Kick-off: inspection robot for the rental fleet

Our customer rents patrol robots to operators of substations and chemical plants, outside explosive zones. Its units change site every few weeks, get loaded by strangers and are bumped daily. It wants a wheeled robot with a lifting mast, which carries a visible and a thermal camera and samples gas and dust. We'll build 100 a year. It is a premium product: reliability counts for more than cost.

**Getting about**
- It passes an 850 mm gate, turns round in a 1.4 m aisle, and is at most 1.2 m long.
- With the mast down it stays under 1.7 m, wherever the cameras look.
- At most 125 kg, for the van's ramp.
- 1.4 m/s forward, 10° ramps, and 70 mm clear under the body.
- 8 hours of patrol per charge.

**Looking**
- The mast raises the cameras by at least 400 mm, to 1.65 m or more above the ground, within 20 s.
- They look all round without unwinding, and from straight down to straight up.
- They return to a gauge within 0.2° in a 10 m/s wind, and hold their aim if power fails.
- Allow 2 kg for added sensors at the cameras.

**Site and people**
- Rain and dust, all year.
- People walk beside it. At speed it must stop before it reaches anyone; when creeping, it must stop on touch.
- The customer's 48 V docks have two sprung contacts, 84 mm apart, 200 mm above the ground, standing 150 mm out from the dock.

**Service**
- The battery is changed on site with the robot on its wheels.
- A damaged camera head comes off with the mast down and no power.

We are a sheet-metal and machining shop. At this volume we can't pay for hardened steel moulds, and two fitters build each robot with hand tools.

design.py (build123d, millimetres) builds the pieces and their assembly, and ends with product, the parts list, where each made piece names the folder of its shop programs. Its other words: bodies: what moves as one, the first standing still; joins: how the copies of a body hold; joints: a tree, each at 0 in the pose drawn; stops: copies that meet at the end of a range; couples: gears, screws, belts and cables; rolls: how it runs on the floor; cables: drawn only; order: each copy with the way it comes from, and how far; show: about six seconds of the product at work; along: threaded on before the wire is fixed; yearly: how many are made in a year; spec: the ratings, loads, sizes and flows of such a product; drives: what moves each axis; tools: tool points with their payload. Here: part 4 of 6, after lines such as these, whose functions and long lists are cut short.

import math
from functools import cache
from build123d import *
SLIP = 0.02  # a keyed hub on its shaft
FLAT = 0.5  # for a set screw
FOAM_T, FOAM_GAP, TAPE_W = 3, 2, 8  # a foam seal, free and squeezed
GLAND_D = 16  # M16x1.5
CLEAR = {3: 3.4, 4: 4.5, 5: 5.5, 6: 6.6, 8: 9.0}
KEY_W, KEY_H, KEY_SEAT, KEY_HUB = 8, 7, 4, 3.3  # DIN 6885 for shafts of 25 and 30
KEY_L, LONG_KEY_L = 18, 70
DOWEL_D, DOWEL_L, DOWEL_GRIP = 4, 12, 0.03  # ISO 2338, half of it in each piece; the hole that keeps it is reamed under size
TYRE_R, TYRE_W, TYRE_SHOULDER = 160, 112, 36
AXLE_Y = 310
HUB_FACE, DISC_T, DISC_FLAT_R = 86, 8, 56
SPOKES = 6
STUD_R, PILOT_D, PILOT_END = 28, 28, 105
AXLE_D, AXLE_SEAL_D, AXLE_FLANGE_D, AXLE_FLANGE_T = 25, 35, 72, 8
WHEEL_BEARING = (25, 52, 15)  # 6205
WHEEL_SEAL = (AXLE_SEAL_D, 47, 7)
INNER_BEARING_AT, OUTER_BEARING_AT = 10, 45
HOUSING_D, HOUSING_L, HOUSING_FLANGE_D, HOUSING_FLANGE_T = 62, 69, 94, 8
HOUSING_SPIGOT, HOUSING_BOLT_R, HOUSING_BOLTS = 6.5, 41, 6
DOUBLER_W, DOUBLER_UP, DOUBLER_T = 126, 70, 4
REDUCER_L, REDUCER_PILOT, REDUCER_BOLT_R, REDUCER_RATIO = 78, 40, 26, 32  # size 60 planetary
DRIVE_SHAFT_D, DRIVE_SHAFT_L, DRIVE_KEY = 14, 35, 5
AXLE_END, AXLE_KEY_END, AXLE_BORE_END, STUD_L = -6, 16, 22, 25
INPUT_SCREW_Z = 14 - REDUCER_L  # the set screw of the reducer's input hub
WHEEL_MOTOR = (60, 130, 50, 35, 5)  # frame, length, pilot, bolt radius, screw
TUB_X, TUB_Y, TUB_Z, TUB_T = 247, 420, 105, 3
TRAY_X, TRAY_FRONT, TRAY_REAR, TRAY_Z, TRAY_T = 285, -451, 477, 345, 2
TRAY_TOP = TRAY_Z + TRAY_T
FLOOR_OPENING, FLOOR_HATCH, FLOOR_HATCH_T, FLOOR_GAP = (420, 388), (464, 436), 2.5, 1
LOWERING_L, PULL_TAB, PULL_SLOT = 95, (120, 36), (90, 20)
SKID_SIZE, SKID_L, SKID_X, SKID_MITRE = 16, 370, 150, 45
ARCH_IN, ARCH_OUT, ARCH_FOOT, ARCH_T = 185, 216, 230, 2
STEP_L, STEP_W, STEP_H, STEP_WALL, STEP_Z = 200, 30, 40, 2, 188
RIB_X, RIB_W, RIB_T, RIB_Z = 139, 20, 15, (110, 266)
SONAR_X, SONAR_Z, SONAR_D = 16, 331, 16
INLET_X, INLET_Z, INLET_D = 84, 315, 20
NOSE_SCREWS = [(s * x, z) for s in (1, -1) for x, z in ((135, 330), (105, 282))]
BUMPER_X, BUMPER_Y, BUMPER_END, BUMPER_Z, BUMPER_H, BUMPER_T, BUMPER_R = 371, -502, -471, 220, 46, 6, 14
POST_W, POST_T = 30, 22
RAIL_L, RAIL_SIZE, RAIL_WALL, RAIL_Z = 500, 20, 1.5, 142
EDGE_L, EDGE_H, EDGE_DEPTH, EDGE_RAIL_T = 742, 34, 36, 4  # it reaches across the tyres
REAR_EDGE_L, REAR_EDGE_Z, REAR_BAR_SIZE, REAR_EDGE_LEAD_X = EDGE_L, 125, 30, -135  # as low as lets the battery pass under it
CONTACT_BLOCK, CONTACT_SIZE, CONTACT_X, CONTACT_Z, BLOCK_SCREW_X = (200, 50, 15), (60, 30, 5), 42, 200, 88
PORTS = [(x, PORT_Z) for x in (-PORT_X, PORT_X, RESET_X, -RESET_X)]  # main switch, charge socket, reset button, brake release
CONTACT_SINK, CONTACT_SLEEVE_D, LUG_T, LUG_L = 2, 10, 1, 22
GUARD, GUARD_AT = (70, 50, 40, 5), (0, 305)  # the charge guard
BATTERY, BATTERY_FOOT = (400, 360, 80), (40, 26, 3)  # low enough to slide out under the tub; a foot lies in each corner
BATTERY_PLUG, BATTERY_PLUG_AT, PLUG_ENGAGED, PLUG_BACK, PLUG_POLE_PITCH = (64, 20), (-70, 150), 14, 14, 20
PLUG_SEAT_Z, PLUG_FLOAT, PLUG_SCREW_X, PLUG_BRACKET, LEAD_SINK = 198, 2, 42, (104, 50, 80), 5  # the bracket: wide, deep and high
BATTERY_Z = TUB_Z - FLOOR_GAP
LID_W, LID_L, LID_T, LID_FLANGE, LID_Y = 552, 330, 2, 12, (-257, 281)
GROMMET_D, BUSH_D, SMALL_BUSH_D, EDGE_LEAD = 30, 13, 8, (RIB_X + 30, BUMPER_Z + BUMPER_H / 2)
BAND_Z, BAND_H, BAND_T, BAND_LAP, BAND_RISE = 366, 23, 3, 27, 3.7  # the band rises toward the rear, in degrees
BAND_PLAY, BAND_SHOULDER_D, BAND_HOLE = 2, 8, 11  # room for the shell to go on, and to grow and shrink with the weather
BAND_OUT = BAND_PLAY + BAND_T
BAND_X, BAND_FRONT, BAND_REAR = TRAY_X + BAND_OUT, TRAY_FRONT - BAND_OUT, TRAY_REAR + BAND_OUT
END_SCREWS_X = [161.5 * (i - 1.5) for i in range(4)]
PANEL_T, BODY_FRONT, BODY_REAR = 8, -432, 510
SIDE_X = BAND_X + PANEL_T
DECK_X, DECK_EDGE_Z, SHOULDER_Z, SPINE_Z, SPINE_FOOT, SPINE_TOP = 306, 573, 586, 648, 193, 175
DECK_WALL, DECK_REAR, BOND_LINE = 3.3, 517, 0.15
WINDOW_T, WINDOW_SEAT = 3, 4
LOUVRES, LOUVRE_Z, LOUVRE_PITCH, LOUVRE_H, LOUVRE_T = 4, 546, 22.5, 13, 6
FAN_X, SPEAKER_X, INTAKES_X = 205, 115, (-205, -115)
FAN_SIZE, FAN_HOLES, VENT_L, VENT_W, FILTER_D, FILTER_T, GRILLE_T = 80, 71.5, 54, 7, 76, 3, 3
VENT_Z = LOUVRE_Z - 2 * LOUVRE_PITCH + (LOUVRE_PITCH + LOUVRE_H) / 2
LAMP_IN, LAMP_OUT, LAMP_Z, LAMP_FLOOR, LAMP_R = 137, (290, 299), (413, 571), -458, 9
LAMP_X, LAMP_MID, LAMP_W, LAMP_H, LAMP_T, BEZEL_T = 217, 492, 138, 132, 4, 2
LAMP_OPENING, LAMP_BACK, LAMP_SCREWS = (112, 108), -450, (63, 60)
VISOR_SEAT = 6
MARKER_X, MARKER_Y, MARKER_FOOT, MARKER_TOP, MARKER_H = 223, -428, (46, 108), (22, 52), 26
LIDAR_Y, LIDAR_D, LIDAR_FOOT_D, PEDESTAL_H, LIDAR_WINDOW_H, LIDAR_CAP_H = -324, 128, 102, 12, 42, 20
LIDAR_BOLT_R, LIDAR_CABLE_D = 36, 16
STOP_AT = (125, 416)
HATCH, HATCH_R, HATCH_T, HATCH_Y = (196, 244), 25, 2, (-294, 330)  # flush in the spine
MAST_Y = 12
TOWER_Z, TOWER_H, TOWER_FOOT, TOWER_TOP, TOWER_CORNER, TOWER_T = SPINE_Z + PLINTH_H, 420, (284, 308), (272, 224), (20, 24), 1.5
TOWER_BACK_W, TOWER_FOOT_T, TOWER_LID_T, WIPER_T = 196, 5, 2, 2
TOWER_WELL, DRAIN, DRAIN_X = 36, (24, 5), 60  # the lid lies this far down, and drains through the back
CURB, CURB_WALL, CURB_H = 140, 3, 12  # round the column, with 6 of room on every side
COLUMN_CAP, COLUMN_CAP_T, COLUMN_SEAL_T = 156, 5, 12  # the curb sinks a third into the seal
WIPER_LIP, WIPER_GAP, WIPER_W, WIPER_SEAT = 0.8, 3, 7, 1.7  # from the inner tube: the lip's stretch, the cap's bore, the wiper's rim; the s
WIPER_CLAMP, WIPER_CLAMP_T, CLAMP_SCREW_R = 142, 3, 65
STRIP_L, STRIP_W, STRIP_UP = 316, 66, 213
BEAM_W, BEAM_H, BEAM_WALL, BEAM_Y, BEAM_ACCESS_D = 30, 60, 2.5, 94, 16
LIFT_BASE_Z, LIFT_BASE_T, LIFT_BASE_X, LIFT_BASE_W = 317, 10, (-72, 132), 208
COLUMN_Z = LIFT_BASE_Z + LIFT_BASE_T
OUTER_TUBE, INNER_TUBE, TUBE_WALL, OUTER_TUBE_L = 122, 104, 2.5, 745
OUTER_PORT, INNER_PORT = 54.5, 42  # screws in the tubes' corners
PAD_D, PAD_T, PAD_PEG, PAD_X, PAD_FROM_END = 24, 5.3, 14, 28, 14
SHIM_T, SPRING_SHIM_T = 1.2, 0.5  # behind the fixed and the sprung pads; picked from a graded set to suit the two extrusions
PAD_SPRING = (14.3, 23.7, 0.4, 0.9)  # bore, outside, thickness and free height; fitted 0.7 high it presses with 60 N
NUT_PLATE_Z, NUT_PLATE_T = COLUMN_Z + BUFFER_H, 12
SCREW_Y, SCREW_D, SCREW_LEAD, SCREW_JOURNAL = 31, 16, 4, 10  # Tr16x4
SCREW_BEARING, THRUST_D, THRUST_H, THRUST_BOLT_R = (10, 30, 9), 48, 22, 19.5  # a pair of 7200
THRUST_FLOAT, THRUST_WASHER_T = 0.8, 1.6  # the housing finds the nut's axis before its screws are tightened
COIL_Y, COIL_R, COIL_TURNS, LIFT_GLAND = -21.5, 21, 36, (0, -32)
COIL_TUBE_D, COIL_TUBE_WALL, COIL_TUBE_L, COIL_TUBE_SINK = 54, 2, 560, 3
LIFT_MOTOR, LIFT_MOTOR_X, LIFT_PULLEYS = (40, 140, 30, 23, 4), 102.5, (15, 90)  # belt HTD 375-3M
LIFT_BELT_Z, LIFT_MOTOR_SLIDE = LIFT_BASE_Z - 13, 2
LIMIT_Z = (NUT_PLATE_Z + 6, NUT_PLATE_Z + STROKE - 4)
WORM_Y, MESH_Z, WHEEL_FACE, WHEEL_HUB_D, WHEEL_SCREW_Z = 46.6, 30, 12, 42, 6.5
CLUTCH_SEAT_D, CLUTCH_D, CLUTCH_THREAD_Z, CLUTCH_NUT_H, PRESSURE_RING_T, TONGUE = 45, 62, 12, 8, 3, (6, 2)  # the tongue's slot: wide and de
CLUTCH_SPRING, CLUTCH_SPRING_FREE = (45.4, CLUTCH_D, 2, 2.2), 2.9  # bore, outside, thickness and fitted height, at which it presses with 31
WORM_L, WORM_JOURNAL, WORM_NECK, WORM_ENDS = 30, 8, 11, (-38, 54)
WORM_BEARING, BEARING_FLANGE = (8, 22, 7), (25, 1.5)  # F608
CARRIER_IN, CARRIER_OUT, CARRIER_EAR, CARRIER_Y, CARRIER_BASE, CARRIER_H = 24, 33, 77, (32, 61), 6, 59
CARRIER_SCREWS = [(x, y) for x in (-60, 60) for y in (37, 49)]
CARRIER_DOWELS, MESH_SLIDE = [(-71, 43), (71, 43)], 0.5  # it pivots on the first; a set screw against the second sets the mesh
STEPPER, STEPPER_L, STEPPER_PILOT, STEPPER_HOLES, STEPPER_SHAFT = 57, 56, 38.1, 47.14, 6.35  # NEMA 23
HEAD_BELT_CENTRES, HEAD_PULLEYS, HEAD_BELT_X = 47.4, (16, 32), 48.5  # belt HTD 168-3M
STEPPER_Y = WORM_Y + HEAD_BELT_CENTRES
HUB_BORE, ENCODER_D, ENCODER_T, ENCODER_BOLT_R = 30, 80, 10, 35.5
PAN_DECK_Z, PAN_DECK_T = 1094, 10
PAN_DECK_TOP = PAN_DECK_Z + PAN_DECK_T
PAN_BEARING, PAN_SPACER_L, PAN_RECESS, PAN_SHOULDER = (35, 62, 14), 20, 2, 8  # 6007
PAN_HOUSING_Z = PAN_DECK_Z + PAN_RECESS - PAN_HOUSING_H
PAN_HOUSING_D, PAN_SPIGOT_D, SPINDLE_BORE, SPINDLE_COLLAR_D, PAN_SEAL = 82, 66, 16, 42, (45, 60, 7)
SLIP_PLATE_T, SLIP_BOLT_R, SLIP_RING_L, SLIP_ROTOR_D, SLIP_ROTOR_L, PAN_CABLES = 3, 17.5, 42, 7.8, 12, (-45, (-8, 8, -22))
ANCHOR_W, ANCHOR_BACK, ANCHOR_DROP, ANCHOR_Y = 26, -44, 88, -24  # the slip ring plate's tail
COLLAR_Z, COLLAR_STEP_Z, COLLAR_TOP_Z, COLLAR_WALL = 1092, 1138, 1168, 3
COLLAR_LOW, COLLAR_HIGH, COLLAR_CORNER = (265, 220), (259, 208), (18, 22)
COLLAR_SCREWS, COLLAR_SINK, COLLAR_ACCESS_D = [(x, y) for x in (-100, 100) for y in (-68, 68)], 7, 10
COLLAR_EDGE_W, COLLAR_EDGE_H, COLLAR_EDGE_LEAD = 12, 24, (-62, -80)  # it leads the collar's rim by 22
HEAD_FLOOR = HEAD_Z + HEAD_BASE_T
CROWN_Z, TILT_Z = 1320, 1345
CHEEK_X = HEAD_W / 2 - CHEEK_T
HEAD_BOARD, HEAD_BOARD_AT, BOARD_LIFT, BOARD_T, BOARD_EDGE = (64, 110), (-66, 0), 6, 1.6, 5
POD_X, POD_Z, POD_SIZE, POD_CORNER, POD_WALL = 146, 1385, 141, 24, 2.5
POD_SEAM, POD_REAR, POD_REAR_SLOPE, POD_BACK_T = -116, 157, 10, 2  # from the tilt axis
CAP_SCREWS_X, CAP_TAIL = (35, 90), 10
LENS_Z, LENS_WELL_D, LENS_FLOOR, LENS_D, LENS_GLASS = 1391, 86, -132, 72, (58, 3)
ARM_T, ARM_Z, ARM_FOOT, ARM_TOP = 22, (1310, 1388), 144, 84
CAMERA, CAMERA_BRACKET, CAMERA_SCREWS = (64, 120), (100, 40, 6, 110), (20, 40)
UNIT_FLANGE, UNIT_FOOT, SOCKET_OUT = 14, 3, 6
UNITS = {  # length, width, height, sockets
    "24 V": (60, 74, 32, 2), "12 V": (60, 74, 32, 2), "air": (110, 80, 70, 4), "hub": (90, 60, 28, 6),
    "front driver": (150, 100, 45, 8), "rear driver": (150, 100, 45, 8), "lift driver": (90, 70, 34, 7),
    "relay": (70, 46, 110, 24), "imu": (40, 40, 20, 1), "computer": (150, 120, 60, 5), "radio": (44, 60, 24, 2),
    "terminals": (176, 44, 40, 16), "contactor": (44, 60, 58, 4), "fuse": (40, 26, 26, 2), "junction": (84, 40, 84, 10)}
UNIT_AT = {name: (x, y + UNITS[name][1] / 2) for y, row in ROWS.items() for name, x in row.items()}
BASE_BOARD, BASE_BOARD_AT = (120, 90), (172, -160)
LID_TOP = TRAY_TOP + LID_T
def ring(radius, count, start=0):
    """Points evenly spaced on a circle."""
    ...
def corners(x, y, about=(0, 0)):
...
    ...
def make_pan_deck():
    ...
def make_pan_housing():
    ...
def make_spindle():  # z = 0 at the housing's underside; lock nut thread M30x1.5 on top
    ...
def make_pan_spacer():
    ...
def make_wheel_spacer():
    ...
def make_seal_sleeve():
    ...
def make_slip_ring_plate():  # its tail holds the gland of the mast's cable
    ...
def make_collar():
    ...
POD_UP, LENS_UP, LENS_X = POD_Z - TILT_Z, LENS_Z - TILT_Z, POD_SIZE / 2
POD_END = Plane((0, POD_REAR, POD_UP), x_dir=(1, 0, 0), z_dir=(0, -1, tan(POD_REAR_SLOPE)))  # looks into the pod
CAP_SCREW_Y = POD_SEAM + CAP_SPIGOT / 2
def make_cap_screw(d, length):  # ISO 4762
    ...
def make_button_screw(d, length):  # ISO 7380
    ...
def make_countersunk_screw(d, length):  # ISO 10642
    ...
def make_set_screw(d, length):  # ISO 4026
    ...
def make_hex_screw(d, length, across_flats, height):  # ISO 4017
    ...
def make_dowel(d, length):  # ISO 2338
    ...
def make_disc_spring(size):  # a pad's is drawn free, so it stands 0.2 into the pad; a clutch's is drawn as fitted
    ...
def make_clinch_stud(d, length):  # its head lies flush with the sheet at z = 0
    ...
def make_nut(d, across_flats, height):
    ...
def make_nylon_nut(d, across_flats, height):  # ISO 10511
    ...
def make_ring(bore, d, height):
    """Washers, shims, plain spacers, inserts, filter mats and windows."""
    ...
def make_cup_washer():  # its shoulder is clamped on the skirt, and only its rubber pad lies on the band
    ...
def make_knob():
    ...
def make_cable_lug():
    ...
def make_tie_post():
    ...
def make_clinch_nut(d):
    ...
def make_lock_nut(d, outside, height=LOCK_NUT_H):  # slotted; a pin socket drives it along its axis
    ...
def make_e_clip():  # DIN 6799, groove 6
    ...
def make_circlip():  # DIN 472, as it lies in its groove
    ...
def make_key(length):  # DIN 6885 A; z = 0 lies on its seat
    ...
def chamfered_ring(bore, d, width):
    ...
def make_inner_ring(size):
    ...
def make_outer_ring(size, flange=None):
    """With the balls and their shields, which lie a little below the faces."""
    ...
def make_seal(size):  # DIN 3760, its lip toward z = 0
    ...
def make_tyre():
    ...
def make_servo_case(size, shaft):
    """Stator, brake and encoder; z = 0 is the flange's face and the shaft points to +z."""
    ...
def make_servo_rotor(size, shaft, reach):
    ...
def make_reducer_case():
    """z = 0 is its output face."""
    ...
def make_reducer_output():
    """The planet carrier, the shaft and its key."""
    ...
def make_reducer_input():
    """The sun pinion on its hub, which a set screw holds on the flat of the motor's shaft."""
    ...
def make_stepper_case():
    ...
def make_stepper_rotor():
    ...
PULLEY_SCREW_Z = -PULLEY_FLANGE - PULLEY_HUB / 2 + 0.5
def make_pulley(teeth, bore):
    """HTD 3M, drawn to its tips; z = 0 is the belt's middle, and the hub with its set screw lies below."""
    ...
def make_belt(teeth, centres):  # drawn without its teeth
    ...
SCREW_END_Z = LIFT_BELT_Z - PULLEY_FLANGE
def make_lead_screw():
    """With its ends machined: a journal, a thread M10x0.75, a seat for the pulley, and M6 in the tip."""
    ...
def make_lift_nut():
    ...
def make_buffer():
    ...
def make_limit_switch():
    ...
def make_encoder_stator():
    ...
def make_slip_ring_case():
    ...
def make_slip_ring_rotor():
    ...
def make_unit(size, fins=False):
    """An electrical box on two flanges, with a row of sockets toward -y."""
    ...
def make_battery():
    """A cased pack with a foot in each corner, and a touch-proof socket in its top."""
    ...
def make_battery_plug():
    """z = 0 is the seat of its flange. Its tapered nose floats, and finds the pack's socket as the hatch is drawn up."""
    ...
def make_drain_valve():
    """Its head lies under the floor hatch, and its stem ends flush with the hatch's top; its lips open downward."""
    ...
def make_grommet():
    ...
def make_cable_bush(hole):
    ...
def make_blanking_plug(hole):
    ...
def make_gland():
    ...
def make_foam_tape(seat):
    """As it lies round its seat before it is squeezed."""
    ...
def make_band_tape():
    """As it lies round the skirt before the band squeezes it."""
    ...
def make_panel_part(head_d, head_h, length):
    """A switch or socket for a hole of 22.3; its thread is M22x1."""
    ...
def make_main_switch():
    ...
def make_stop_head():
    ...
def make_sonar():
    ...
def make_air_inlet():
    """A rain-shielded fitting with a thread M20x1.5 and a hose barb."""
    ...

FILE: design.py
def make_sensing_edge(length):
    h = EDGE_H / 2
    with BuildPart() as part:
        extrude(side(0) * outline([(-h, EDGE_RAIL_T), (h, EDGE_RAIL_T), (h, EDGE_DEPTH, h - 3), (-h, EDGE_DEPTH, h - 3)]), length / 2, both=True)
        extrude(side(0) * rectangle(4 - h, h - 4, EDGE_RAIL_T + 8, EDGE_DEPTH - 4, 9), length / 2 - 4, both=True, mode=Mode.SUBTRACT)
        drill(top(EDGE_RAIL_T + 5), [(x, 0) for x in edge_screws(length)], 6, 5)
    return part.part


def make_edge_rail(length):
    with BuildPart() as part:
        extrude(centred(length, EDGE_H), EDGE_RAIL_T)
        drill(top(EDGE_RAIL_T), [(x, 0) for x in edge_screws(length)], 4, EDGE_RAIL_T)
    return part.part


def make_collar_edge():  # a hollow sensing edge that hangs under the rim of the pan deck, and sinks into the tower's top
    rim = lambda less: octagon([size - 2 * (COLLAR_WALL + FOAM_GAP + less) for size in COLLAR_LOW], [c - 0.6 * less for c in COLLAR_CORNER])
    with BuildPart() as part:
        extrude(rim(0), -COLLAR_EDGE_H)
        cut(rim(COLLAR_EDGE_W), COLLAR_EDGE_H)
        with BuildPart(mode=Mode.SUBTRACT):
            extrude(top(-3) * rim(1.5), 4.5 - COLLAR_EDGE_H)
            cut(rim(COLLAR_EDGE_W - 1.5), COLLAR_EDGE_H)
    return part.part

def make_lidar_window():
    with BuildPart() as part:
        spin([(0, 0), (LIDAR_FOOT_D / 2, 0), (LIDAR_D / 2 - 1, LIDAR_WINDOW_H), (0, LIDAR_WINDOW_H)])
        drill(under(0), [(x, -y) for x, y in ring(LIDAR_BOLT_R, 3, 90)], 5, 12)
    return part.part


def make_lidar_cap():
    r, h = LIDAR_D / 2, LIDAR_CAP_H
    with BuildPart() as part:
        spin([(0, 0), (r, 0), (r - 1, h, 4), (r - 26, h + 1), (r - 28, h + 4), (0, h + 4)])
    return part.part


def make_fan():
    with BuildPart() as part:
        extrude(centred(FAN_SIZE, FAN_SIZE, 4), 25)
        rod(76, 0, 25, 32, Mode.SUBTRACT)
        for turn in range(0, 360, 45):
            extrude(top(4) * Rot(Z=turn) * outline([(14, -2), (39, -9), (39, 5), (14, 3)]), 2)
        drill(top(25), corners(FAN_HOLES / 2, FAN_HOLES / 2), CLEAR[4], 25)
    return part.part


def make_filter_grille():
    with BuildPart() as part:
        extrude(centred(FAN_SIZE, FAN_SIZE, 4), GRILLE_T)
        for d in (26, 42, 58, 74):
            rod(d, 0, GRILLE_T, d - 12, Mode.SUBTRACT)
        for turn in (45, 135):
            extrude(Rot(Z=turn) * centred(FILTER_D, 3), GRILLE_T)
        drill(top(GRILLE_T), corners(FAN_HOLES / 2, FAN_HOLES / 2), CLEAR[4], GRILLE_T)
    return part.part


def make_speaker():
    with BuildPart() as part:
        extrude(centred(82, 82, 5), 3)
        spin([(0, 3), (38, 3), (22, 22), (22, 36), (0, 36)])
        spin([(0, 0), (35, 0), (10, 16), (0, 16)], Mode.SUBTRACT)
        drill(top(3), corners(FAN_HOLES / 2, FAN_HOLES / 2), CLEAR[4], 3)
    return part.part


def make_light_bar():
    with BuildPart() as part:
        extrude(centred(20, STRIP_L - 60, 2), 6)
    return part.part


def make_camera():
    """About the lens's axis, which looks toward -y; y = 0 is the tilt axis."""
    size, length = CAMERA
    tip = LENS_FLOOR + 5
    with BuildPart() as part:
        extrude(front(length / 2) * centred(size, size, 4), length)
        boss(front(-length / 2), [(0, 0)], 56, -length / 2 - tip)
        for d, depth in ((48, 2), (38, 4), (26, 6)):
            drill(front(tip), [(0, 0)], d, depth)
        with Locations((0, tip + 17, 0)):
            Sphere(15)
        drill(under(-size / 2), corners(*CAMERA_SCREWS), 3, 8)
    return part.part


# ================================================================ where the units stand
def at(plane, spots=((0, 0),)):
    return [plane.location * Pos(*spot) for spot in spots]


def below(z, spots=((0, 0),)):
    """Places that look down, at spots given as seen from above."""
    return [Pos(x, y, z) * Rot(X=180) for x, y in spots]


def behind(y, spots):
    """Places that look toward +y, at spots given in x and z."""
    return at(rear(y), [(-x, z) for x, z in spots])


def within(frames, places):
    return [frame * place for frame in frames for place in places]


def copies(piece, places):
    return [place * piece for place in places]


def up(z):
    return [Pos(0, 0, z)]


ABOUT_TURN = Rot(Z=180)
MAST = Pos(0, MAST_Y, 0)
WHEEL_NAMES = ["front left wheel", "front right wheel", "rear left wheel", "rear right wheel"]
WHEEL_AT = [(hand, y) for y in (-AXLE_Y, AXLE_Y) for hand in (1, -1)]
WHEELS = [Plane((hand * TUB_X, y, TYRE_R), x_dir=(0, hand, 0), z_dir=(hand, 0, 0)).location for hand, y in WHEEL_AT]
WHEEL_MOTORS = within(WHEELS, up(REDUCER_FACE - REDUCER_L))
WHEEL_BEARINGS = within(WHEELS, up(INNER_BEARING_AT) + up(OUTER_BEARING_AT))
TOWER = Pos(0, MAST_Y, TOWER_Z)
PLUG = Pos(*BATTERY_PLUG_AT, PLUG_SEAT_Z)
LIFT_SCREW = Pos(0, MAST_Y + SCREW_Y, 0)
LIFT_DRIVE = Pos(LIFT_MOTOR_X, MAST_Y + SCREW_Y, COLUMN_Z) * Rot(X=180)
LIFT_WHEELS = [Pos(x, MAST_Y + SCREW_Y, LIFT_BELT_Z) * Rot(X=180) for x in (0, LIFT_MOTOR_X)]
PAD_SEATS = [MAST * face.location * Pos(x, z, out) * Rot(X=turn)
             for z, out, turn in ((INNER_TUBE_Z + PAD_FROM_END, INNER_TUBE / 2, 0), (COLUMN_Z + OUTER_TUBE_L - PAD_FROM_END, OUTER_TUBE / 2 - TUBE_WALL, 180))
             for face in TUBE_FACES for x in (-PAD_X, PAD_X)]
FIXED_PADS, SPRUNG_PADS = ([seat for i, seat in enumerate(PAD_SEATS) if i % 8 // 4 == sprung] for sprung in (0, 1))
HATCHES = [Pos(0, y, SPINE_Z - HATCH_T) for y in HATCH_Y]
PAN = Pos(0, MAST_Y, PAN_HOUSING_Z)
SPINDLE = PAN * ABOUT_TURN
TILT = Pos(0, MAST_Y, TILT_Z)
TILT_SHAFT = TILT * Plane((0, 0, 0), x_dir=(0, 0, 1), z_dir=(1, 0, 0)).location
HANDS = [TILT, TILT * ABOUT_TURN]
CHEEKS = within(HANDS, at(side(CHEEK_X)))
ARMS = within(HANDS, at(side(POD_X - ARM_T)))
PODS = [TILT * Pos(hand * POD_X, 0, 0) for hand in (1, -1)]
POD_BACKS = [pod * POD_END.offset(-POD_BACK_T).location * Rot(Z=turn) for pod, turn in zip(PODS, (0, 180))]
POD_LIDS = within(POD_BACKS, below(FOAM_T - FOAM_GAP, [(POD_SIZE / 2, 0)]))
LENSES = [TILT * Pos(hand * (POD_X + LENS_X), 0, LENS_UP) for hand in (1, -1)]
WORM_DRIVES = [Pos(0, MAST_Y, PAN_DECK_TOP) * Rot(Z=-90), TILT * Plane((CHEEK_X, 0, 0), x_dir=(0, 1, 0), z_dir=(-1, 0, 0)).location]


def along_worm(x, y, hand=1):
    return Plane((hand * x, y, MESH_Z), x_dir=(0, 0, 1), z_dir=(hand, 0, 0)).location


STEPPERS = within(WORM_DRIVES, [along_worm(CARRIER_IN, STEPPER_Y)])
WORM_BEARINGS = within(WORM_DRIVES, [along_worm(WORM_SHOULDER, WORM_Y, hand) for hand in (1, -1)])
WORM_PULLEYS, STEPPER_PULLEYS = (within(WORM_DRIVES, [along_worm(HEAD_BELT_X, y)]) for y in (WORM_Y, STEPPER_Y))


def arch_place(hand, y, x0, x1):
    """For a piece that lies between x0 and x1 on that side, with its +x toward the middle of the robot."""
    inward = 1 if y < 0 else -1
    return Plane((hand * (x0 if inward == hand else x1), y, TYRE_R), x_dir=(0, inward, 0), z_dir=(inward, 0, 0)).location


def pulley_screws(pulleys, shaft):
    return within(pulleys, at(side(shaft / 2 - FLAT + 5), [(0, PULLEY_SCREW_Z)]))


def band_places(out):
    """At each band screw, looking outward, that far outside the skirt."""
    ends = [[(x, z + BAND_H / 2) for x in END_SCREWS_X] for z in END_BAND_Z]
    return [*at(side(TRAY_X + out), SIDE_SCREWS), *[Pos(-TRAY_X - out, y, z) * Rot(Y=-90) for y, z in SIDE_SCREWS],
            *at(front(TRAY_FRONT - out), ends[0]), *behind(TRAY_REAR + out, ends[1])]


def both_sides_at(x, thickness):
    return at(side(x)) + at(side(-x - thickness))


if __name__ == "__main__":
    on_lid = lambda name, fins=False: Pos(*UNIT_AT[name], LID_TOP) * make_unit(UNITS[name], fins)
    nose = front(TRAY_FRONT)
    sonars, inlets = [(-SONAR_X, SONAR_Z), (SONAR_X, SONAR_Z)], [(-INLET_X, INLET_Z), (INLET_X, INLET_Z)]
    contacts, block_screws = ([(-x, CONTACT_Z), (x, CONTACT_Z)] for x in (CONTACT_X, BLOCK_SCREW_X))
    stern, edge_z = TUB_Y + TUB_T, BUMPER_Z + BUMPER_H / 2
    contact_face = stern + CONTACT_BLOCK[2] - CONTACT_SINK + CONTACT_SIZE[2]
    terminals = at(front(stern), contacts)
    lift_bolts = [(x, y + MAST_Y) for x, y in LIFT_BASE_BOLTS]
    rear_edge = behind(TRAY_REAR + REAR_BAR_SIZE, [(0, REAR_EDGE_Z)])
    rear_edge_screws = [(x, REAR_EDGE_Z) for x in edge_screws(REAR_EDGE_L)]
    rear_lead = [(REAR_EDGE_LEAD_X, REAR_EDGE_Z)]
    hatch_z = BATTERY_Z - FLOOR_HATCH_T
    clamp_face = top(COLUMN_TOP + COLUMN_CAP_T + WIPER_CLAMP_T)
    lamps = [(LAMP_X, LAMP_MID), (-LAMP_X, LAMP_MID)]
    rear_inside, ceiling = BODY_REAR - PANEL_T, SPINE_Z - DECK_WALL
    limits = [(0, z) for z in LIMIT_Z]
    mast_screws = corners(INNER_PORT, INNER_PORT)
    panel_nut = make_nut(22, 27, 5)
    encoders = [PAN * Pos(0, 0, -ENCODER_T), CHEEKS[1] * Pos(0, 0, -ENCODER_T)]
    slip_ring = PAN * Pos(0, 0, -ENCODER_T - SLIP_PLATE_T)
    anchor = slip_ring * Pos(0, ANCHOR_Y, -ANCHOR_DROP)
    cap_screws = [pod * Pos(hand * x, CAP_SCREW_Y, POD_UP + POD_SIZE / 2) for pod, hand in zip(PODS, (1, -1)) for x in CAP_SCREWS_X]
    boards = [(LID_TOP, BASE_BOARD, BASE_BOARD_AT), (HEAD_FLOOR, HEAD_BOARD, (HEAD_BOARD_AT[0], MAST_Y))]
    board_posts = [Pos(x, y, z) for z, size, place in boards for x, y in board_holes(size, place)]
    assembly = Compound(children=[
        Pos(0, 0, TUB_Z) * make_tub(),  # Tub-1
        front(-TUB_Y).location * make_front_plate(),  # Front plate-1
        front(stern).location * make_rear_plate(),  # Rear plate-1
        Pos(0, 0, TRAY_Z) * make_skirt(),  # Skirt-1
        *copies(make_arch(), [arch_place(*w, TRAY_X, TRAY_X + ARCH_T) for w in WHEEL_AT]),  # Arch lip
        *copies(make_mudguard(), [arch_place(*w, TUB_X, TRAY_X) * Rot(Z=MUDGUARD_FROM) for w in WHEEL_AT]),  # Mudguard
        *copies(make_side_rail(), [Pos(hand * (TUB_X + STEP_W / 2), 0, STEP_Z + STEP_H / 2) * Rot(Z=90) for hand in (1, -1)]),  # Side rail
        *copies(make_front_rib(), at(front(-stern), [(RIB_X, 0), (-RIB_X, 0)])),  # Front rib
        *copies(make_tub_rib(), within([Location(), ABOUT_TURN], [front(y).location for rib in TUB_RIBS_Y for y in (-rib, rib + TUB_T)])),  # Tub rib
        *copies(make_doubler(), WHEELS),  # Doubler
        Pos(0, TRAY_REAR + REAR_BAR_SIZE / 2, REAR_EDGE_Z) * make_rear_bar(),  # Rear bar-1
        *copies(make_rear_strut(), at(front(TRAY_REAR), REAR_STRUTS)),  # Rear strut
        *copies(make_cap_screw(6, 16), at(front(TUB_Y), REAR_STRUTS)),  # Rear strut screw
        *copies(make_tie_post(), at(top(TRAY_TOP), TIE_POSTS)),  # Tie post
        *copies(make_button_screw(5, 10), below(TRAY_Z, TIE_POSTS)),  # Tie post screw
        *copies(make_clinch_nut(5), within(band_places(-TRAY_T), [Rot(X=180)])),  # Band nut
        *copies(make_clinch_nut(5), below(TRAY_Z, LID_SCREWS)),  # Lid nut
        *copies(make_clinch_nut(6), below(LIFT_BASE_Z - BEAM_WALL, lift_bolts)),  # Crossmember nut
        *copies(make_clinch_nut(5), at(top(TUB_Z + TUB_T), FLOOR_SCREWS)),  # Floor nut
        *copies(make_clinch_nut(6), at(top(TUB_Z + TUB_T), LOWERING_SCREWS)),  # Lowering nut
        *copies(make_clinch_nut(5), at(front(TUB_Y), block_screws)),  # Block nut
        front(-stern).location * make_nose(),  # Nose-1
        *copies(make_ring(4, 5, -6), behind(-stern, NOSE_SCREWS)),  # Nose insert
        *copies(make_cap_screw(4, 10), behind(-TUB_Y, NOSE_SCREWS)),  # Nose screw
        *copies(make_sonar(), at(nose, sonars)),  # Ultrasonic sensor
        *copies(make_sonar(), behind(stern, REAR_SONARS)),  # Rear sonar
        *copies(make_air_inlet(), at(nose, inlets[:1])),  # Air inlet
        *copies(make_air_inlet(), at(nose, inlets[1:])),  # Dust inlet
        *copies(make_air_inlet(), below(TUB_Z, [OUTLET_AT])),  # Air outlet
        *copies(make_nut(INLET_D, 26, 5), at(nose.offset(-9), inlets) + at(top(TUB_Z + TUB_T), [OUTLET_AT])),  # Inlet nut
        Pos(0, BUMPER_Y, edge_z) * make_bumper_bar(),  # Bumper bar-1
        *copies(make_bumper_post(), behind(BUMPER_Y + POST_T, [(RIB_X, 0), (-RIB_X, 0)])),  # Bumper post
        Pos(0, BUMPER_Y + RAIL_SIZE / 2, RAIL_Z + RAIL_SIZE / 2) * make_bumper_rail(),  # Bumper rail-1
        *copies(make_bumper_spacer(), behind(BUMPER_Y + POST_T, BUMPER_BOLTS)),  # Bumper spacer
        *copies(make_cap_screw(8, 70), behind(-TUB_Y, BUMPER_BOLTS)),  # Bumper bolt
        *copies(make_bumper_strut(), behind(BUMPER_Y, STRUTS)),  # Bumper strut
        *copies(make_cap_screw(6, 16), behind(-TUB_Y, STRUTS)),  # Strut screw
        *copies(make_edge_rail(EDGE_L), at(front(BUMPER_Y - BUMPER_T), [(0, edge_z)])),  # Edge rail
        *copies(make_sensing_edge(EDGE_L), at(front(BUMPER_Y - BUMPER_T), [(0, edge_z)])),  # Sensing edge
        *copies(make_button_screw(4, 10), behind(BUMPER_Y, [(x, edge_z) for x in edge_screws(EDGE_L)])),  # Edge screw
        *copies(make_edge_rail(REAR_EDGE_L), rear_edge),  # Rear edge rail
        *copies(make_sensing_edge(REAR_EDGE_L), rear_edge),  # Rear edge
        *copies(make_button_screw(4, 8), at(front(TRAY_REAR + REAR_BAR_SIZE - RAIL_WALL), rear_edge_screws)),  # Rear edge screw
        *copies(make_contact_block(), behind(stern, [(0, CONTACT_Z)])),  # Contact block
        *copies(make_charge_contact(), behind(contact_face - CONTACT_SIZE[2], contacts)),  # Charge contact
        *copies(make_countersunk_screw(5, 35), behind(contact_face, contacts)),  # Contact screw
        *copies(make_ring(5.3, CONTACT_SLEEVE_D, CONTACT_SINK - CONTACT_BLOCK[2]), terminals),  # Contact sleeve
        *copies(make_ring(5.3, 15, 1.2), terminals),  # Contact washer
        *copies(make_nut(5, 8, 4.7), within(terminals, up(1.2)) + within(terminals, up(6.4 + LUG_T))),  # Contact nut
        *copies(make_cable_lug(), within(terminals, up(5.9))),  # Cable lug
        *copies(make_ring(5.3, 10, 0.5), within(terminals, up(5.9 + LUG_T))),  # Lug washer
        *copies(make_cap_screw(5, 16), behind(stern + CONTACT_BLOCK[2] - 6, block_screws)),  # Block screw
        *copies(make_main_switch(), behind(stern, PORTS[:1])),  # Main switch
        *copies(make_panel_part(32, 12, 28), behind(stern, PORTS[1:2])),  # Charge socket
        *copies(make_panel_part(29, 9, 40), behind(stern, PORTS[2:3])),  # Reset button
        *copies(make_panel_part(29, 12, 40), behind(stern, PORTS[3:])),  # Brake release
        *copies(panel_nut, at(front(TUB_Y), PORTS) + below(ceiling, [STOP_AT])),  # Panel nut
        *copies(make_unit(GUARD), at(front(TUB_Y), [GUARD_AT])),  # Charge guard
        *copies(make_clinch_stud(4, 12), at(front(stern), feet(GUARD, GUARD_AT))),  # Guard stud
        *copies(make_nylon_nut(4, 7, 3.2), at(front(TUB_Y - UNIT_FOOT), feet(GUARD, GUARD_AT))),  # Guard nut
        *copies(make_axle_housing(), WHEELS),  # Axle housing
        *copies(make_motor_plate(), WHEELS),  # Motor plate
        *copies(make_axle(), WHEELS),  # Axle
        *copies(make_inner_ring(WHEEL_BEARING), WHEEL_BEARINGS),  # Axle bearing inner
        *copies(make_outer_ring(WHEEL_BEARING), WHEEL_BEARINGS),  # Axle bearing outer
        *copies(make_axle_spacer(), within(WHEELS, up(INNER_BEARING_AT + WHEEL_BEARING[2]))),  # Axle spacer
        *copies(make_circlip(), within(WHEELS, up(CIRCLIP_AT))),  # Axle circlip
        *copies(make_seal(WHEEL_SEAL), within(WHEELS, up(HOUSING_L - WHEEL_SEAL[2]))),  # Axle seal
        *copies(make_lock_nut(AXLE_D, 39), within(WHEELS, below(INNER_BEARING_AT))),  # Axle nut
        *copies(make_cap_screw(6, 25), within(WHEELS, at(top(HOUSING_FACE), ring(HOUSING_BOLT_R, HOUSING_BOLTS)))),  # Housing screw
        *copies(make_countersunk_screw(4, 16), within(WHEELS, at(top(DOUBLER_T), MOTOR_PLATE_SCREWS))),  # Motor plate screw
        *copies(make_reducer_case(), within(WHEELS, up(REDUCER_FACE))),  # Reducer case
        *copies(make_reducer_output(), within(WHEELS, up(REDUCER_FACE))),  # Reducer output
        *copies(make_reducer_input(), within(WHEELS, up(REDUCER_FACE))),  # Reducer input
        *copies(make_set_screw(5, 6), within(WHEELS, at(side(DRIVE_SHAFT_D / 2 - FLAT + 6), [(0, REDUCER_FACE + INPUT_SCREW_Z)]))),  # Input screw
        *copies(make_cap_screw(5, 14), within(WHEELS, at(top(RECESS_FLOOR - 5.3), ring(REDUCER_BOLT_R, 4, 45)))),  # Reducer screw
        *copies(make_servo_case(WHEEL_MOTOR, DRIVE_SHAFT_D), WHEEL_MOTORS),  # Wheel motor
        *copies(make_servo_rotor(WHEEL_MOTOR, DRIVE_SHAFT_D, 30), WHEEL_MOTORS),  # Wheel motor rotor
        *copies(make_cap_screw(5, 16), within(WHEEL_MOTORS, below(-8, ring(WHEEL_MOTOR[3], 4, 45)))),  # Wheel motor screw
        *copies(make_rim(), WHEELS),  # Rim
        *copies(make_tyre(), WHEELS),  # Tyre
        *copies(make_set_screw(6, STUD_L), within(WHEELS, at(top(HUB_FACE - AXLE_FLANGE_T + STUD_L), ring(STUD_R, SPOKES, 30)))),  # Wheel stud
        *copies(make_nylon_nut(6, 10, 5.2), within(WHEELS, at(top(HUB_FACE + DISC_T), ring(STUD_R, SPOKES, 30)))),  # Wheel nut
        Pos(0, 0, hatch_z) * make_floor_hatch(),  # Floor hatch-1
        Pos(0, 0, BATTERY_Z) * make_floor_gasket(),  # Floor gasket-1
        *copies(make_ring(5.3, 10, FLOOR_GAP), at(top(BATTERY_Z), FLOOR_SCREWS)),  # Floor washer
        *copies(make_ring(6.4, 12, FLOOR_GAP), at(top(BATTERY_Z), LOWERING_SCREWS)),  # Lowering washer
        *copies(make_button_screw(5, 10), below(hatch_z, FLOOR_SCREWS)),  # Floor screw
        *copies(make_hex_screw(6, LOWERING_L, 10, 4), below(hatch_z, LOWERING_SCREWS)),  # Lowering screw
        *copies(make_hatch_skid(), [Pos(hand * SKID_X, 0, hatch_z - SKID_SIZE / 2) * Rot(Z=90) for hand in (1, -1)]),  # Hatch skid
        *copies(make_drain_valve(), below(hatch_z, FLOOR_DRAINS)),  # Floor drain
        Pos(0, 0, BATTERY_Z) * make_battery(),  # Battery-1
        *copies(make_clinch_stud(6, 15), at(top(hatch_z), BATTERY_BOLTS)),  # Battery stud
        *copies(make_nylon_nut(6, 10, 5.2), at(top(BATTERY_Z + BATTERY_FOOT[2]), BATTERY_BOLTS)),  # Battery nut
        PLUG * make_plug_bracket(),  # Plug bracket-1
        *copies(make_clinch_nut(4), within([PLUG], below(-LID_T, PLUG_SCREWS))),  # Plug nut
        PLUG * make_battery_plug(),  # Battery plug-1
        *copies(make_cap_screw(4, 8), within([PLUG], at(top(UNIT_FOOT), PLUG_SCREWS))),  # Plug screw
        Pos(0, LID_Y[0], TRAY_TOP) * make_front_lid(),  # Front lid-1
        Pos(0, LID_Y[1], TRAY_TOP) * make_rear_lid(),  # Rear lid-1
        *copies(make_cap_screw(5, 8), at(top(LID_TOP), LID_SCREWS)),  # Lid screw
        *copies(make_grommet(), at(top(TRAY_TOP), GROMMETS)),  # Grommet
        *copies(make_clinch_nut(4), below(TRAY_TOP, UNIT_SCREWS)),  # Unit nut
        *copies(make_clinch_nut(3), below(TRAY_TOP, board_holes(BASE_BOARD, BASE_BOARD_AT))),  # Board nut
        on_lid("front driver", fins=True),  # Wheel driver-1
        on_lid("rear driver", fins=True),  # Wheel driver-2
        on_lid("24 V", fins=True),  # Converter 24 V-1
        on_lid("12 V", fins=True),  # Converter 12 V-1
        on_lid("air"),  # Air sensor box-1
        on_lid("relay"),  # Safety relay-1
        on_lid("imu"),  # Inertial unit-1
        on_lid("computer", fins=True),  # Computer-1
        on_lid("hub"),  # Ethernet hub-1
        on_lid("radio"),  # Radio-1
        on_lid("lift driver", fins=True),  # Lift driver-1
        on_lid("contactor"),  # Contactor-1
        on_lid("terminals"),  # Terminal block-1
        on_lid("fuse"),  # Fuse holder-1
        on_lid("junction"),  # Junction box-1
        *copies(make_cap_screw(4, 8), at(top(LID_TOP + UNIT_FOOT), UNIT_SCREWS)),  # Unit screw
        Pos(*BASE_BOARD_AT, LID_TOP + BOARD_LIFT) * make_base_board(),  # Base board-1
        *copies(make_ring(3.2, 6, BOARD_LIFT), board_posts),  # Board spacer
        *copies(make_cap_screw(3, 12), within(board_posts, up(BOARD_LIFT + BOARD_T))),  # Board screw
        *copies(make_crossmember(), at(top(LIFT_BASE_Z - BEAM_H / 2), [(0, MAST_Y - BEAM_Y), (0, MAST_Y + BEAM_Y)])),  # Crossmember
        MAST * Pos(0, 0, LIFT_BASE_Z) * make_lift_base(),  # Lift base-1
        *copies(make_cap_screw(6, 20), at(top(COLUMN_Z), lift_bolts)),  # Lift base screw
        MAST * Pos(0, 0, COLUMN_Z) * make_outer_tube(),  # Outer tube-1
        *copies(make_cap_screw(6, 25), within([MAST], below(LIFT_BASE_Z, COLUMN_SCREWS))),  # Outer tube screw
        MAST * Pos(0, 0, INNER_TUBE_Z) * make_inner_tube(),  # Inner tube-1
        MAST * Pos(0, 0, NUT_PLATE_Z) * make_nut_plate(),  # Nut plate-1
        *copies(make_cap_screw(6, 25), within([MAST], below(NUT_PLATE_Z, mast_screws))),  # Nut plate screw
        *copies(make_ring(PAD_PEG, 20, SHIM_T), FIXED_PADS),  # Pad shim
        *copies(make_ring(PAD_PEG, 20, SPRING_SHIM_T), SPRUNG_PADS),  # Spring shim
        *copies(make_disc_spring(PAD_SPRING), within(SPRUNG_PADS, up(SPRING_SHIM_T))),  # Pad spring
        *copies(make_guide_pad(), within(PAD_SEATS, up(SHIM_T))),  # Guide pad
        *copies(make_buffer(), within([MAST], at(top(COLUMN_Z), BUFFERS))),  # Buffer

        MAST * Pos(0, COIL_Y, COLUMN_Z - COIL_TUBE_SINK) * make_coil_tube(),  # Coil tube-1
        LIFT_SCREW * Pos(0, 0, SCREW_END_Z) * make_lead_screw(),  # Lead screw-1
        LIFT_SCREW * Pos(0, 0, NUT_PLATE_Z) * make_lift_nut(),  # Lift nut-1
        *copies(make_cap_screw(5, 20), within([MAST], below(NUT_PLATE_Z - 10, LIFT_NUT_BOLTS))),  # Lift nut screw
        LIFT_SCREW * Pos(0, 0, SCREW_TIP_Z) * make_screw_stop(),  # Top stop-1
        LIFT_SCREW * Pos(0, 0, SCREW_TIP_Z + 10) * make_ring(6.4, 18, 1.6),  # Top stop washer-1
        LIFT_SCREW * Pos(0, 0, SCREW_TIP_Z + 11.6) * make_cap_screw(6, 20),  # Top stop screw-1
        LIFT_SCREW * Pos(0, 0, COLUMN_Z) * make_thrust_housing(),  # Thrust housing-1
        *copies(make_inner_ring(SCREW_BEARING), within([LIFT_SCREW], up(COLUMN_Z) + up(COLUMN_Z + SCREW_BEARING[2]))),  # Thrust bearing inner
        *copies(make_outer_ring(SCREW_BEARING), within([LIFT_SCREW], up(COLUMN_Z) + up(COLUMN_Z + SCREW_BEARING[2]))),  # Thrust bearing outer
        LIFT_SCREW * Pos(0, 0, COLUMN_Z) * Rot(X=180) * make_lock_nut(SCREW_JOURNAL, 20),  # Thrust nut-1
        *copies(make_ring(4.3, 12, THRUST_WASHER_T), within([MAST], below(LIFT_BASE_Z, THRUST_BOLTS))),  # Thrust washer
        *copies(make_cap_screw(4, 20), within([MAST], below(LIFT_BASE_Z - THRUST_WASHER_T, THRUST_BOLTS))),  # Thrust housing screw
        LIFT_DRIVE * make_servo_case(LIFT_MOTOR, 8),  # Lift motor-1
        LIFT_DRIVE * make_servo_rotor(LIFT_MOTOR, 8, 25),  # Lift motor rotor-1
        *copies(make_cap_screw(4, 25), within([MAST], at(top(COLUMN_Z + 8), LIFT_MOTOR_BOLTS))),  # Lift motor screw
        *copies(make_ring(4.3, 9, 0.8), within([MAST], below(LIFT_BASE_Z, LIFT_MOTOR_BOLTS)) + within(WORM_DRIVES, at(side(CARRIER_OUT), STEPPER_BOLTS))),  # Motor washer
        *copies(make_nylon_nut(4, 7, 3.2), within([MAST], below(LIFT_BASE_Z - 0.8, LIFT_MOTOR_BOLTS))),  # Lift motor nut
        *copies(make_gland(), within([MAST], below(LIFT_BASE_Z, [LIFT_GLAND])) + within([anchor], below(-SLIP_PLATE_T))),  # Cable gland
        anchor * make_nut(GLAND_D, 19, 3),  # Gland nut-1
        LIFT_WHEELS[0] * make_pulley(LIFT_PULLEYS[1], 8),  # Screw pulley-1
        LIFT_WHEELS[1] * make_pulley(LIFT_PULLEYS[0], 8),  # Lift motor pulley-1
        LIFT_WHEELS[0] * make_belt(LIFT_PULLEYS, LIFT_MOTOR_X),  # Lift belt-1
        *copies(make_set_screw(4, 5), pulley_screws(LIFT_WHEELS + WORM_PULLEYS, 8) + pulley_screws(STEPPER_PULLEYS, STEPPER_SHAFT)),  # Pulley screw
        *copies(make_limit_switch(), at(front(MAST_Y - OUTER_TUBE / 2), limits)),  # Limit sensor
        *copies(make_nut(8, 13, 4), at(front(MAST_Y - OUTER_TUBE / 2), limits)),  # Limit sensor nut
        *copies(make_side_band(), both_sides_at(TRAY_X + BAND_PLAY, BAND_T)),  # Side band
        *copies(make_end_band(), [front(y).location * Pos(0, z) for y, z in zip((BAND_FRONT + BAND_T, BAND_REAR), END_BAND_Z)]),  # End band
        Pos(0, 0, 0) * make_band_tape(),  # Band tape-1
        *copies(make_cup_washer(), band_places(BAND_OUT)),  # Band washer
        *copies(make_button_screw(5, 12), band_places(BAND_OUT + 2)),  # Band screw
        Pos(BAND_X, 0, 0) * make_left_panel(),  # Left panel-1
        Pos(-BAND_X, 0, 0) * make_right_panel(),  # Right panel-1
        *copies(make_side_window(), both_sides_at(SIDE_X - WINDOW_SEAT, WINDOW_T)),  # Side window
        *copies(make_louvre(0), both_sides_at(SIDE_X, LOUVRE_T)),  # First louvre
        *copies(make_louvre(1), both_sides_at(SIDE_X, LOUVRE_T)),  # Second louvre
        *copies(make_louvre(2), both_sides_at(SIDE_X, LOUVRE_T)),  # Third louvre
        *copies(make_louvre(3), both_sides_at(SIDE_X, LOUVRE_T)),  # Fourth louvre
        *copies(make_rear_louvre(), behind(BODY_REAR, [(0, LOUVRE_Z - row * LOUVRE_PITCH) for row in range(LOUVRES)])),  # Rear louvre
        front(BODY_REAR).location * make_rear_panel(),  # Rear panel-1
        Pos(0, 0, SILL_Z) * make_rear_sill(),  # Rear sill-1
        *copies(make_ring(4, 5, -6), at(front(rear_inside), REAR_SCREWS)),  # Rear insert
        *copies(make_ring(0, FILTER_D + 1, -FILTER_T), at(front(rear_inside), FILTERS)),  # Filter mat
        *copies(make_filter_grille(), at(front(rear_inside), FILTERS[:2])),  # Filter grille
        *copies(make_cap_screw(4, 8), at(front(rear_inside - GRILLE_T), REAR_SCREWS[8:])),  # Grille screw
        *copies(make_speaker(), at(front(rear_inside), [(SPEAKER_X, VENT_Z)])),  # Speaker
        *copies(make_cap_screw(4, 8), at(front(rear_inside - 3), REAR_SCREWS[:4])),  # Speaker screw
        *copies(make_fan(), at(front(rear_inside), [(FAN_X, VENT_Z)])),  # Fan
        *copies(make_cap_screw(4, 30), at(front(rear_inside - 25), REAR_SCREWS[4:8])),  # Fan screw
        Pos(0, 0, 0) * make_deck(),  # Deck cover-1
        *copies(make_hatch_frame(), HATCHES),  # Hatch frame
        *copies(make_hatch_gasket(), within(HATCHES, up(-FOAM_GAP))),  # Hatch gasket
        *copies(make_ring(3, 4, -4), within(HATCHES, at(top(0), HATCH_SCREWS))),  # Hatch insert
        HATCHES[0] * make_front_hatch(),  # Front hatch-1
        HATCHES[1] * make_rear_hatch(),  # Rear hatch-1
        HATCHES[1] * Pos(0, 0, HATCH_T) * make_knob(),  # Hatch knob-1
        HATCHES[1] * Rot(X=180) * make_button_screw(4, 8),  # Knob screw-1
        *copies(make_countersunk_screw(3, 6), within(HATCHES, at(top(HATCH_T), HATCH_SCREWS))),  # Hatch screw
        Pos(0, 0, 0) * make_fascia(),  # Fascia-1
        FACE.offset(-VISOR_SEAT).location * make_visor(),  # Visor-1
        *copies(make_lamp_bezel(), at(front(LAMP_FLOOR)) + at(rear(LAMP_FLOOR - BEZEL_T))),  # Lamp bezel
        *copies(make_diffuser(), at(front(LAMP_FLOOR - BEZEL_T), lamps)),  # Lamp diffuser
        *copies(make_lamp_board(), at(front(LAMP_BACK + BOARD_T), lamps)),  # Lamp board
        *copies(make_ring(3, 4, -4), behind(LAMP_BACK, LAMP_BOARD_SCREWS)),  # Lamp insert
        *copies(make_cap_screw(3, 6), behind(LAMP_BACK + BOARD_T, LAMP_BOARD_SCREWS)),  # Lamp board screw
        *copies(make_marker(), at(top(SHOULDER_Z), [(MARKER_X, MARKER_Y), (-MARKER_X, MARKER_Y)])),  # Shoulder reflector
        Pos(0, LIDAR_Y, SPINE_Z) * make_lidar_pedestal(),  # Lidar pedestal-1
        *copies(make_cable_bush(LIDAR_CABLE_D), below(SPINE_Z - HATCH_T, [(0, LIDAR_Y)])),  # Lidar bush
        Pos(0, LIDAR_Y, SPINE_Z + PEDESTAL_H) * make_lidar_window(),  # Lidar-1
        Pos(0, LIDAR_Y, SPINE_Z + PEDESTAL_H + LIDAR_WINDOW_H) * make_lidar_cap(),  # Lidar cap-1
        Pos(*STOP_AT, SPINE_Z) * make_panel_part(40, 2, 45),  # Stop button-1
        Pos(*STOP_AT, SPINE_Z) * make_stop_head(),  # Stop button head-1
        *copies(make_ring(5.3, 10, 1), below(ceiling, DECK_SCREWS) + below(SPINE_Z - HATCH_T, LIDAR_SCREWS)),  # Deck washer
        *copies(make_cap_screw(5, 30), below(ceiling - 1, DECK_SCREWS)),  # Tower screw
        *copies(make_cap_screw(5, 25), below(SPINE_Z - HATCH_T - 1, LIDAR_SCREWS)),  # Lidar screw
        MAST * Pos(0, 0, SPINE_Z) * make_plinth(),  # Plinth-1
        TOWER * make_tower(),  # Tower-1
        TOWER * make_tower_back(),  # Tower back-1
        TOWER * make_tower_foot(),  # Tower foot-1
        TOWER * Pos(0, 0, TOWER_H - TOWER_WELL - TOWER_LID_T) * make_tower_lid(),  # Tower lid-1
        TOWER * Pos(0, 0, TOWER_H - TOWER_WELL + CURB_H / 2) * Rot(Y=90) * make_tower_curb(),  # Tower curb-1
        MAST * Pos(0, 0, COLUMN_TOP - COLUMN_SEAL_T) * make_column_seal(),  # Column seal-1
        MAST * Pos(0, 0, COLUMN_TOP) * make_column_cap(),  # Column cap-1
        MAST * Pos(0, 0, COLUMN_TOP + COLUMN_CAP_T - WIPER_SEAT) * make_wiper(),  # Wiper-1
        MAST * Pos(0, 0, COLUMN_TOP + COLUMN_CAP_T) * make_wiper_clamp(),  # Wiper clamp-1
        *copies(make_button_screw(4, 16), within([MAST], at(clamp_face, COLUMN_SCREWS))),  # Column cap screw
        *copies(make_button_screw(4, 8), within([MAST], at(clamp_face, CLAMP_SCREWS))),  # Wiper screw
        TOWER * TOWER_FRONT.offset(-TOWER_T).location * Pos(0, STRIP_UP) * make_tower_strip(),  # Tower strip-1
        TOWER * TOWER_FRONT.offset(-TOWER_T - 9).location * Pos(0, STRIP_UP) * make_light_bar(),  # Light bar-1
        MAST * Pos(0, 0, PAN_DECK_Z) * make_pan_deck(),  # Pan deck-1
        MAST * Pos(0, 0, FLANGE_Z) * make_mast_flange(),  # Mast flange-1
        *copies(make_cap_screw(6, 25), within([MAST], at(top(PAN_DECK_Z), mast_screws))),  # Flange screw
        *copies(make_cap_screw(5, 20), within([MAST], at(top(PAN_DECK_TOP), FLANGE_SCREWS))),  # Pan deck screw
        MAST * Pos(0, 0, PAN_DECK_Z) * make_collar_edge(),  # Collar edge-1
        MAST * Pos(0, 0, PAN_DECK_Z + 1) * make_foam_tape(pan_deck_outline()),  # Collar tape-1
        *copies(make_cable_bush(SMALL_BUSH_D), within([MAST], at(top(PAN_DECK_TOP), [*PAN_CABLE_HOLES, COLLAR_EDGE_LEAD])) + behind(stern, rear_lead) + at(front(TRAY_REAR), rear_lead) + at(front(-stern), [EDGE_LEAD])),  # Small bush
        PAN * make_pan_housing(),  # Pan housing-1
        *copies(make_countersunk_screw(4, 20), within([MAST], at(top(PAN_DECK_TOP), PAN_BOLTS))),  # Pan housing screw
        *copies(make_inner_ring(PAN_BEARING), [MAST * Pos(0, 0, z) for z in PAN_BEARINGS_Z]),  # Pan bearing inner
        *copies(make_outer_ring(PAN_BEARING), [MAST * Pos(0, 0, z) for z in PAN_BEARINGS_Z]),  # Pan bearing outer
        MAST * Pos(0, 0, PAN_BEARINGS_Z[0] + PAN_BEARING[2]) * make_pan_spacer(),  # Pan spacer-1
        MAST * Pos(0, 0, PAN_DECK_Z + PAN_RECESS) * make_wheel_spacer(),  # Wheel spacer-1
        SPINDLE * make_spindle(),  # Spindle-1
        SPINDLE * side(HUB_BORE / 2 - KEY_SEAT).location * Pos(0, PAN_KEY_Z - PAN_HOUSING_Z) * make_key(LONG_KEY_L),  # Spindle key-1
        MAST * Pos(0, 0, SLEEVE_Z) * ABOUT_TURN * make_seal_sleeve(),  # Seal sleeve-1
        MAST * Pos(0, 0, HEAD_FLOOR) * make_lock_nut(HUB_BORE, 45),  # Spindle nut-1
        *copies(make_encoder_stator(), encoders),  # Encoder
        *copies(chamfered_ring(HUB_BORE + SLIP, 44, ENCODER_T), [encoders[0] * Pos(0, 0, 1), encoders[1] * Pos(0, 0, -1)]),  # Encoder ring
        slip_ring * make_slip_ring_plate(),  # Slip ring plate-1
        *copies(make_cap_screw(4, 20), within([slip_ring], below(0, ENCODER_BOLTS))),  # Pan encoder screw
        *copies(make_cap_screw(4, 16), within(encoders[1:], below(0, ENCODER_BOLTS))),  # Tilt encoder screw
        slip_ring * make_slip_ring_case(),  # Slip ring-1
        slip_ring * make_slip_ring_rotor(),  # Slip ring rotor-1
        *copies(make_cap_screw(3, 6), within([slip_ring], below(-2.5, SLIP_BOLTS))),  # Slip ring screw
        slip_ring * Pos(0, 0, SLIP_ROTOR_L) * make_ring(SLIP_ROTOR_D - 0.3, SPINDLE_BORE + 0.5, -7),  # Slip ring coupling-1
        MAST * Pos(0, 0, COLLAR_Z) * make_collar(),  # Collar-1
        *copies(make_ring(5.3, 10, 1), within([MAST], at(top(COLLAR_TOP_Z - COLLAR_SINK), COLLAR_SCREWS))),  # Sealing washer
        *copies(make_cap_screw(5, 65), within([MAST], at(top(COLLAR_TOP_Z - COLLAR_SINK + 1), COLLAR_SCREWS))),  # Collar screw
        *copies(make_blanking_plug(COLLAR_ACCESS_D), within([MAST], at(top(COLLAR_TOP_Z), FLANGE_SCREWS))),  # Blanking plug
        MAST * Pos(0, 0, COLLAR_TOP_Z - PAN_SEAL[2]) * make_seal(PAN_SEAL),  # Pan seal-1
        *copies(make_worm_wheel(), WORM_DRIVES),  # Worm wheel
        *copies(make_clutch_hub(), WORM_DRIVES),  # Clutch hub
        *copies(make_pressure_ring(), within(WORM_DRIVES, up(WEB_Z[0] - PRESSURE_RING_T))),  # Pressure ring
        *copies(make_disc_spring(CLUTCH_SPRING), within(WORM_DRIVES, up(CLUTCH_NUT_Z))),  # Clutch spring
        *copies(make_lock_nut(CLUTCH_SEAT_D, CLUTCH_D, CLUTCH_NUT_H), within(WORM_DRIVES, below(CLUTCH_NUT_Z))),  # Clutch nut
        *copies(make_set_screw(5, 8), within(WORM_DRIVES, at(side((HUB_BORE - SLIP) / 2 + 8), [(0, WHEEL_SCREW_Z)]))),  # Worm wheel screw
        *copies(make_worm(), within(WORM_DRIVES, [along_worm(0, WORM_Y) * Rot(Z=90)])),  # Worm
        *copies(make_worm_carrier(), WORM_DRIVES),  # Worm carrier
        *copies(make_cap_screw(4, 14), within(WORM_DRIVES, at(top(CARRIER_BASE), CARRIER_SCREWS))),  # Carrier screw
        *copies(make_dowel(DOWEL_D, DOWEL_L), within(WORM_DRIVES, at(top(-DOWEL_L / 2), CARRIER_DOWELS))),  # Carrier dowel
        *copies(make_set_screw(3, 8), within(WORM_DRIVES, at(front(CARRIER_DOWELS[1][1] - DOWEL_D / 2 - 8), [(CARRIER_DOWELS[1][0], CARRIER_BASE / 2)]))),  # Mesh screw
        *copies(make_inner_ring(WORM_BEARING), WORM_BEARINGS),  # Worm bearing inner
        *copies(make_outer_ring(WORM_BEARING, BEARING_FLANGE), WORM_BEARINGS),  # Worm bearing outer
        *copies(make_e_clip(), within(WORM_BEARINGS, [Pos(0, 0, WORM_BEARING[2]) * ABOUT_TURN])),  # Worm clip
        *copies(make_stepper_case(), STEPPERS),  # Stepper
        *copies(make_stepper_rotor(), STEPPERS),  # Stepper rotor
        *copies(make_cap_screw(4, 16), within(WORM_DRIVES, at(side(CARRIER_OUT + 0.8), STEPPER_BOLTS))),  # Stepper screw
        *copies(make_pulley(HEAD_PULLEYS[1], WORM_JOURNAL), WORM_PULLEYS),  # Worm pulley
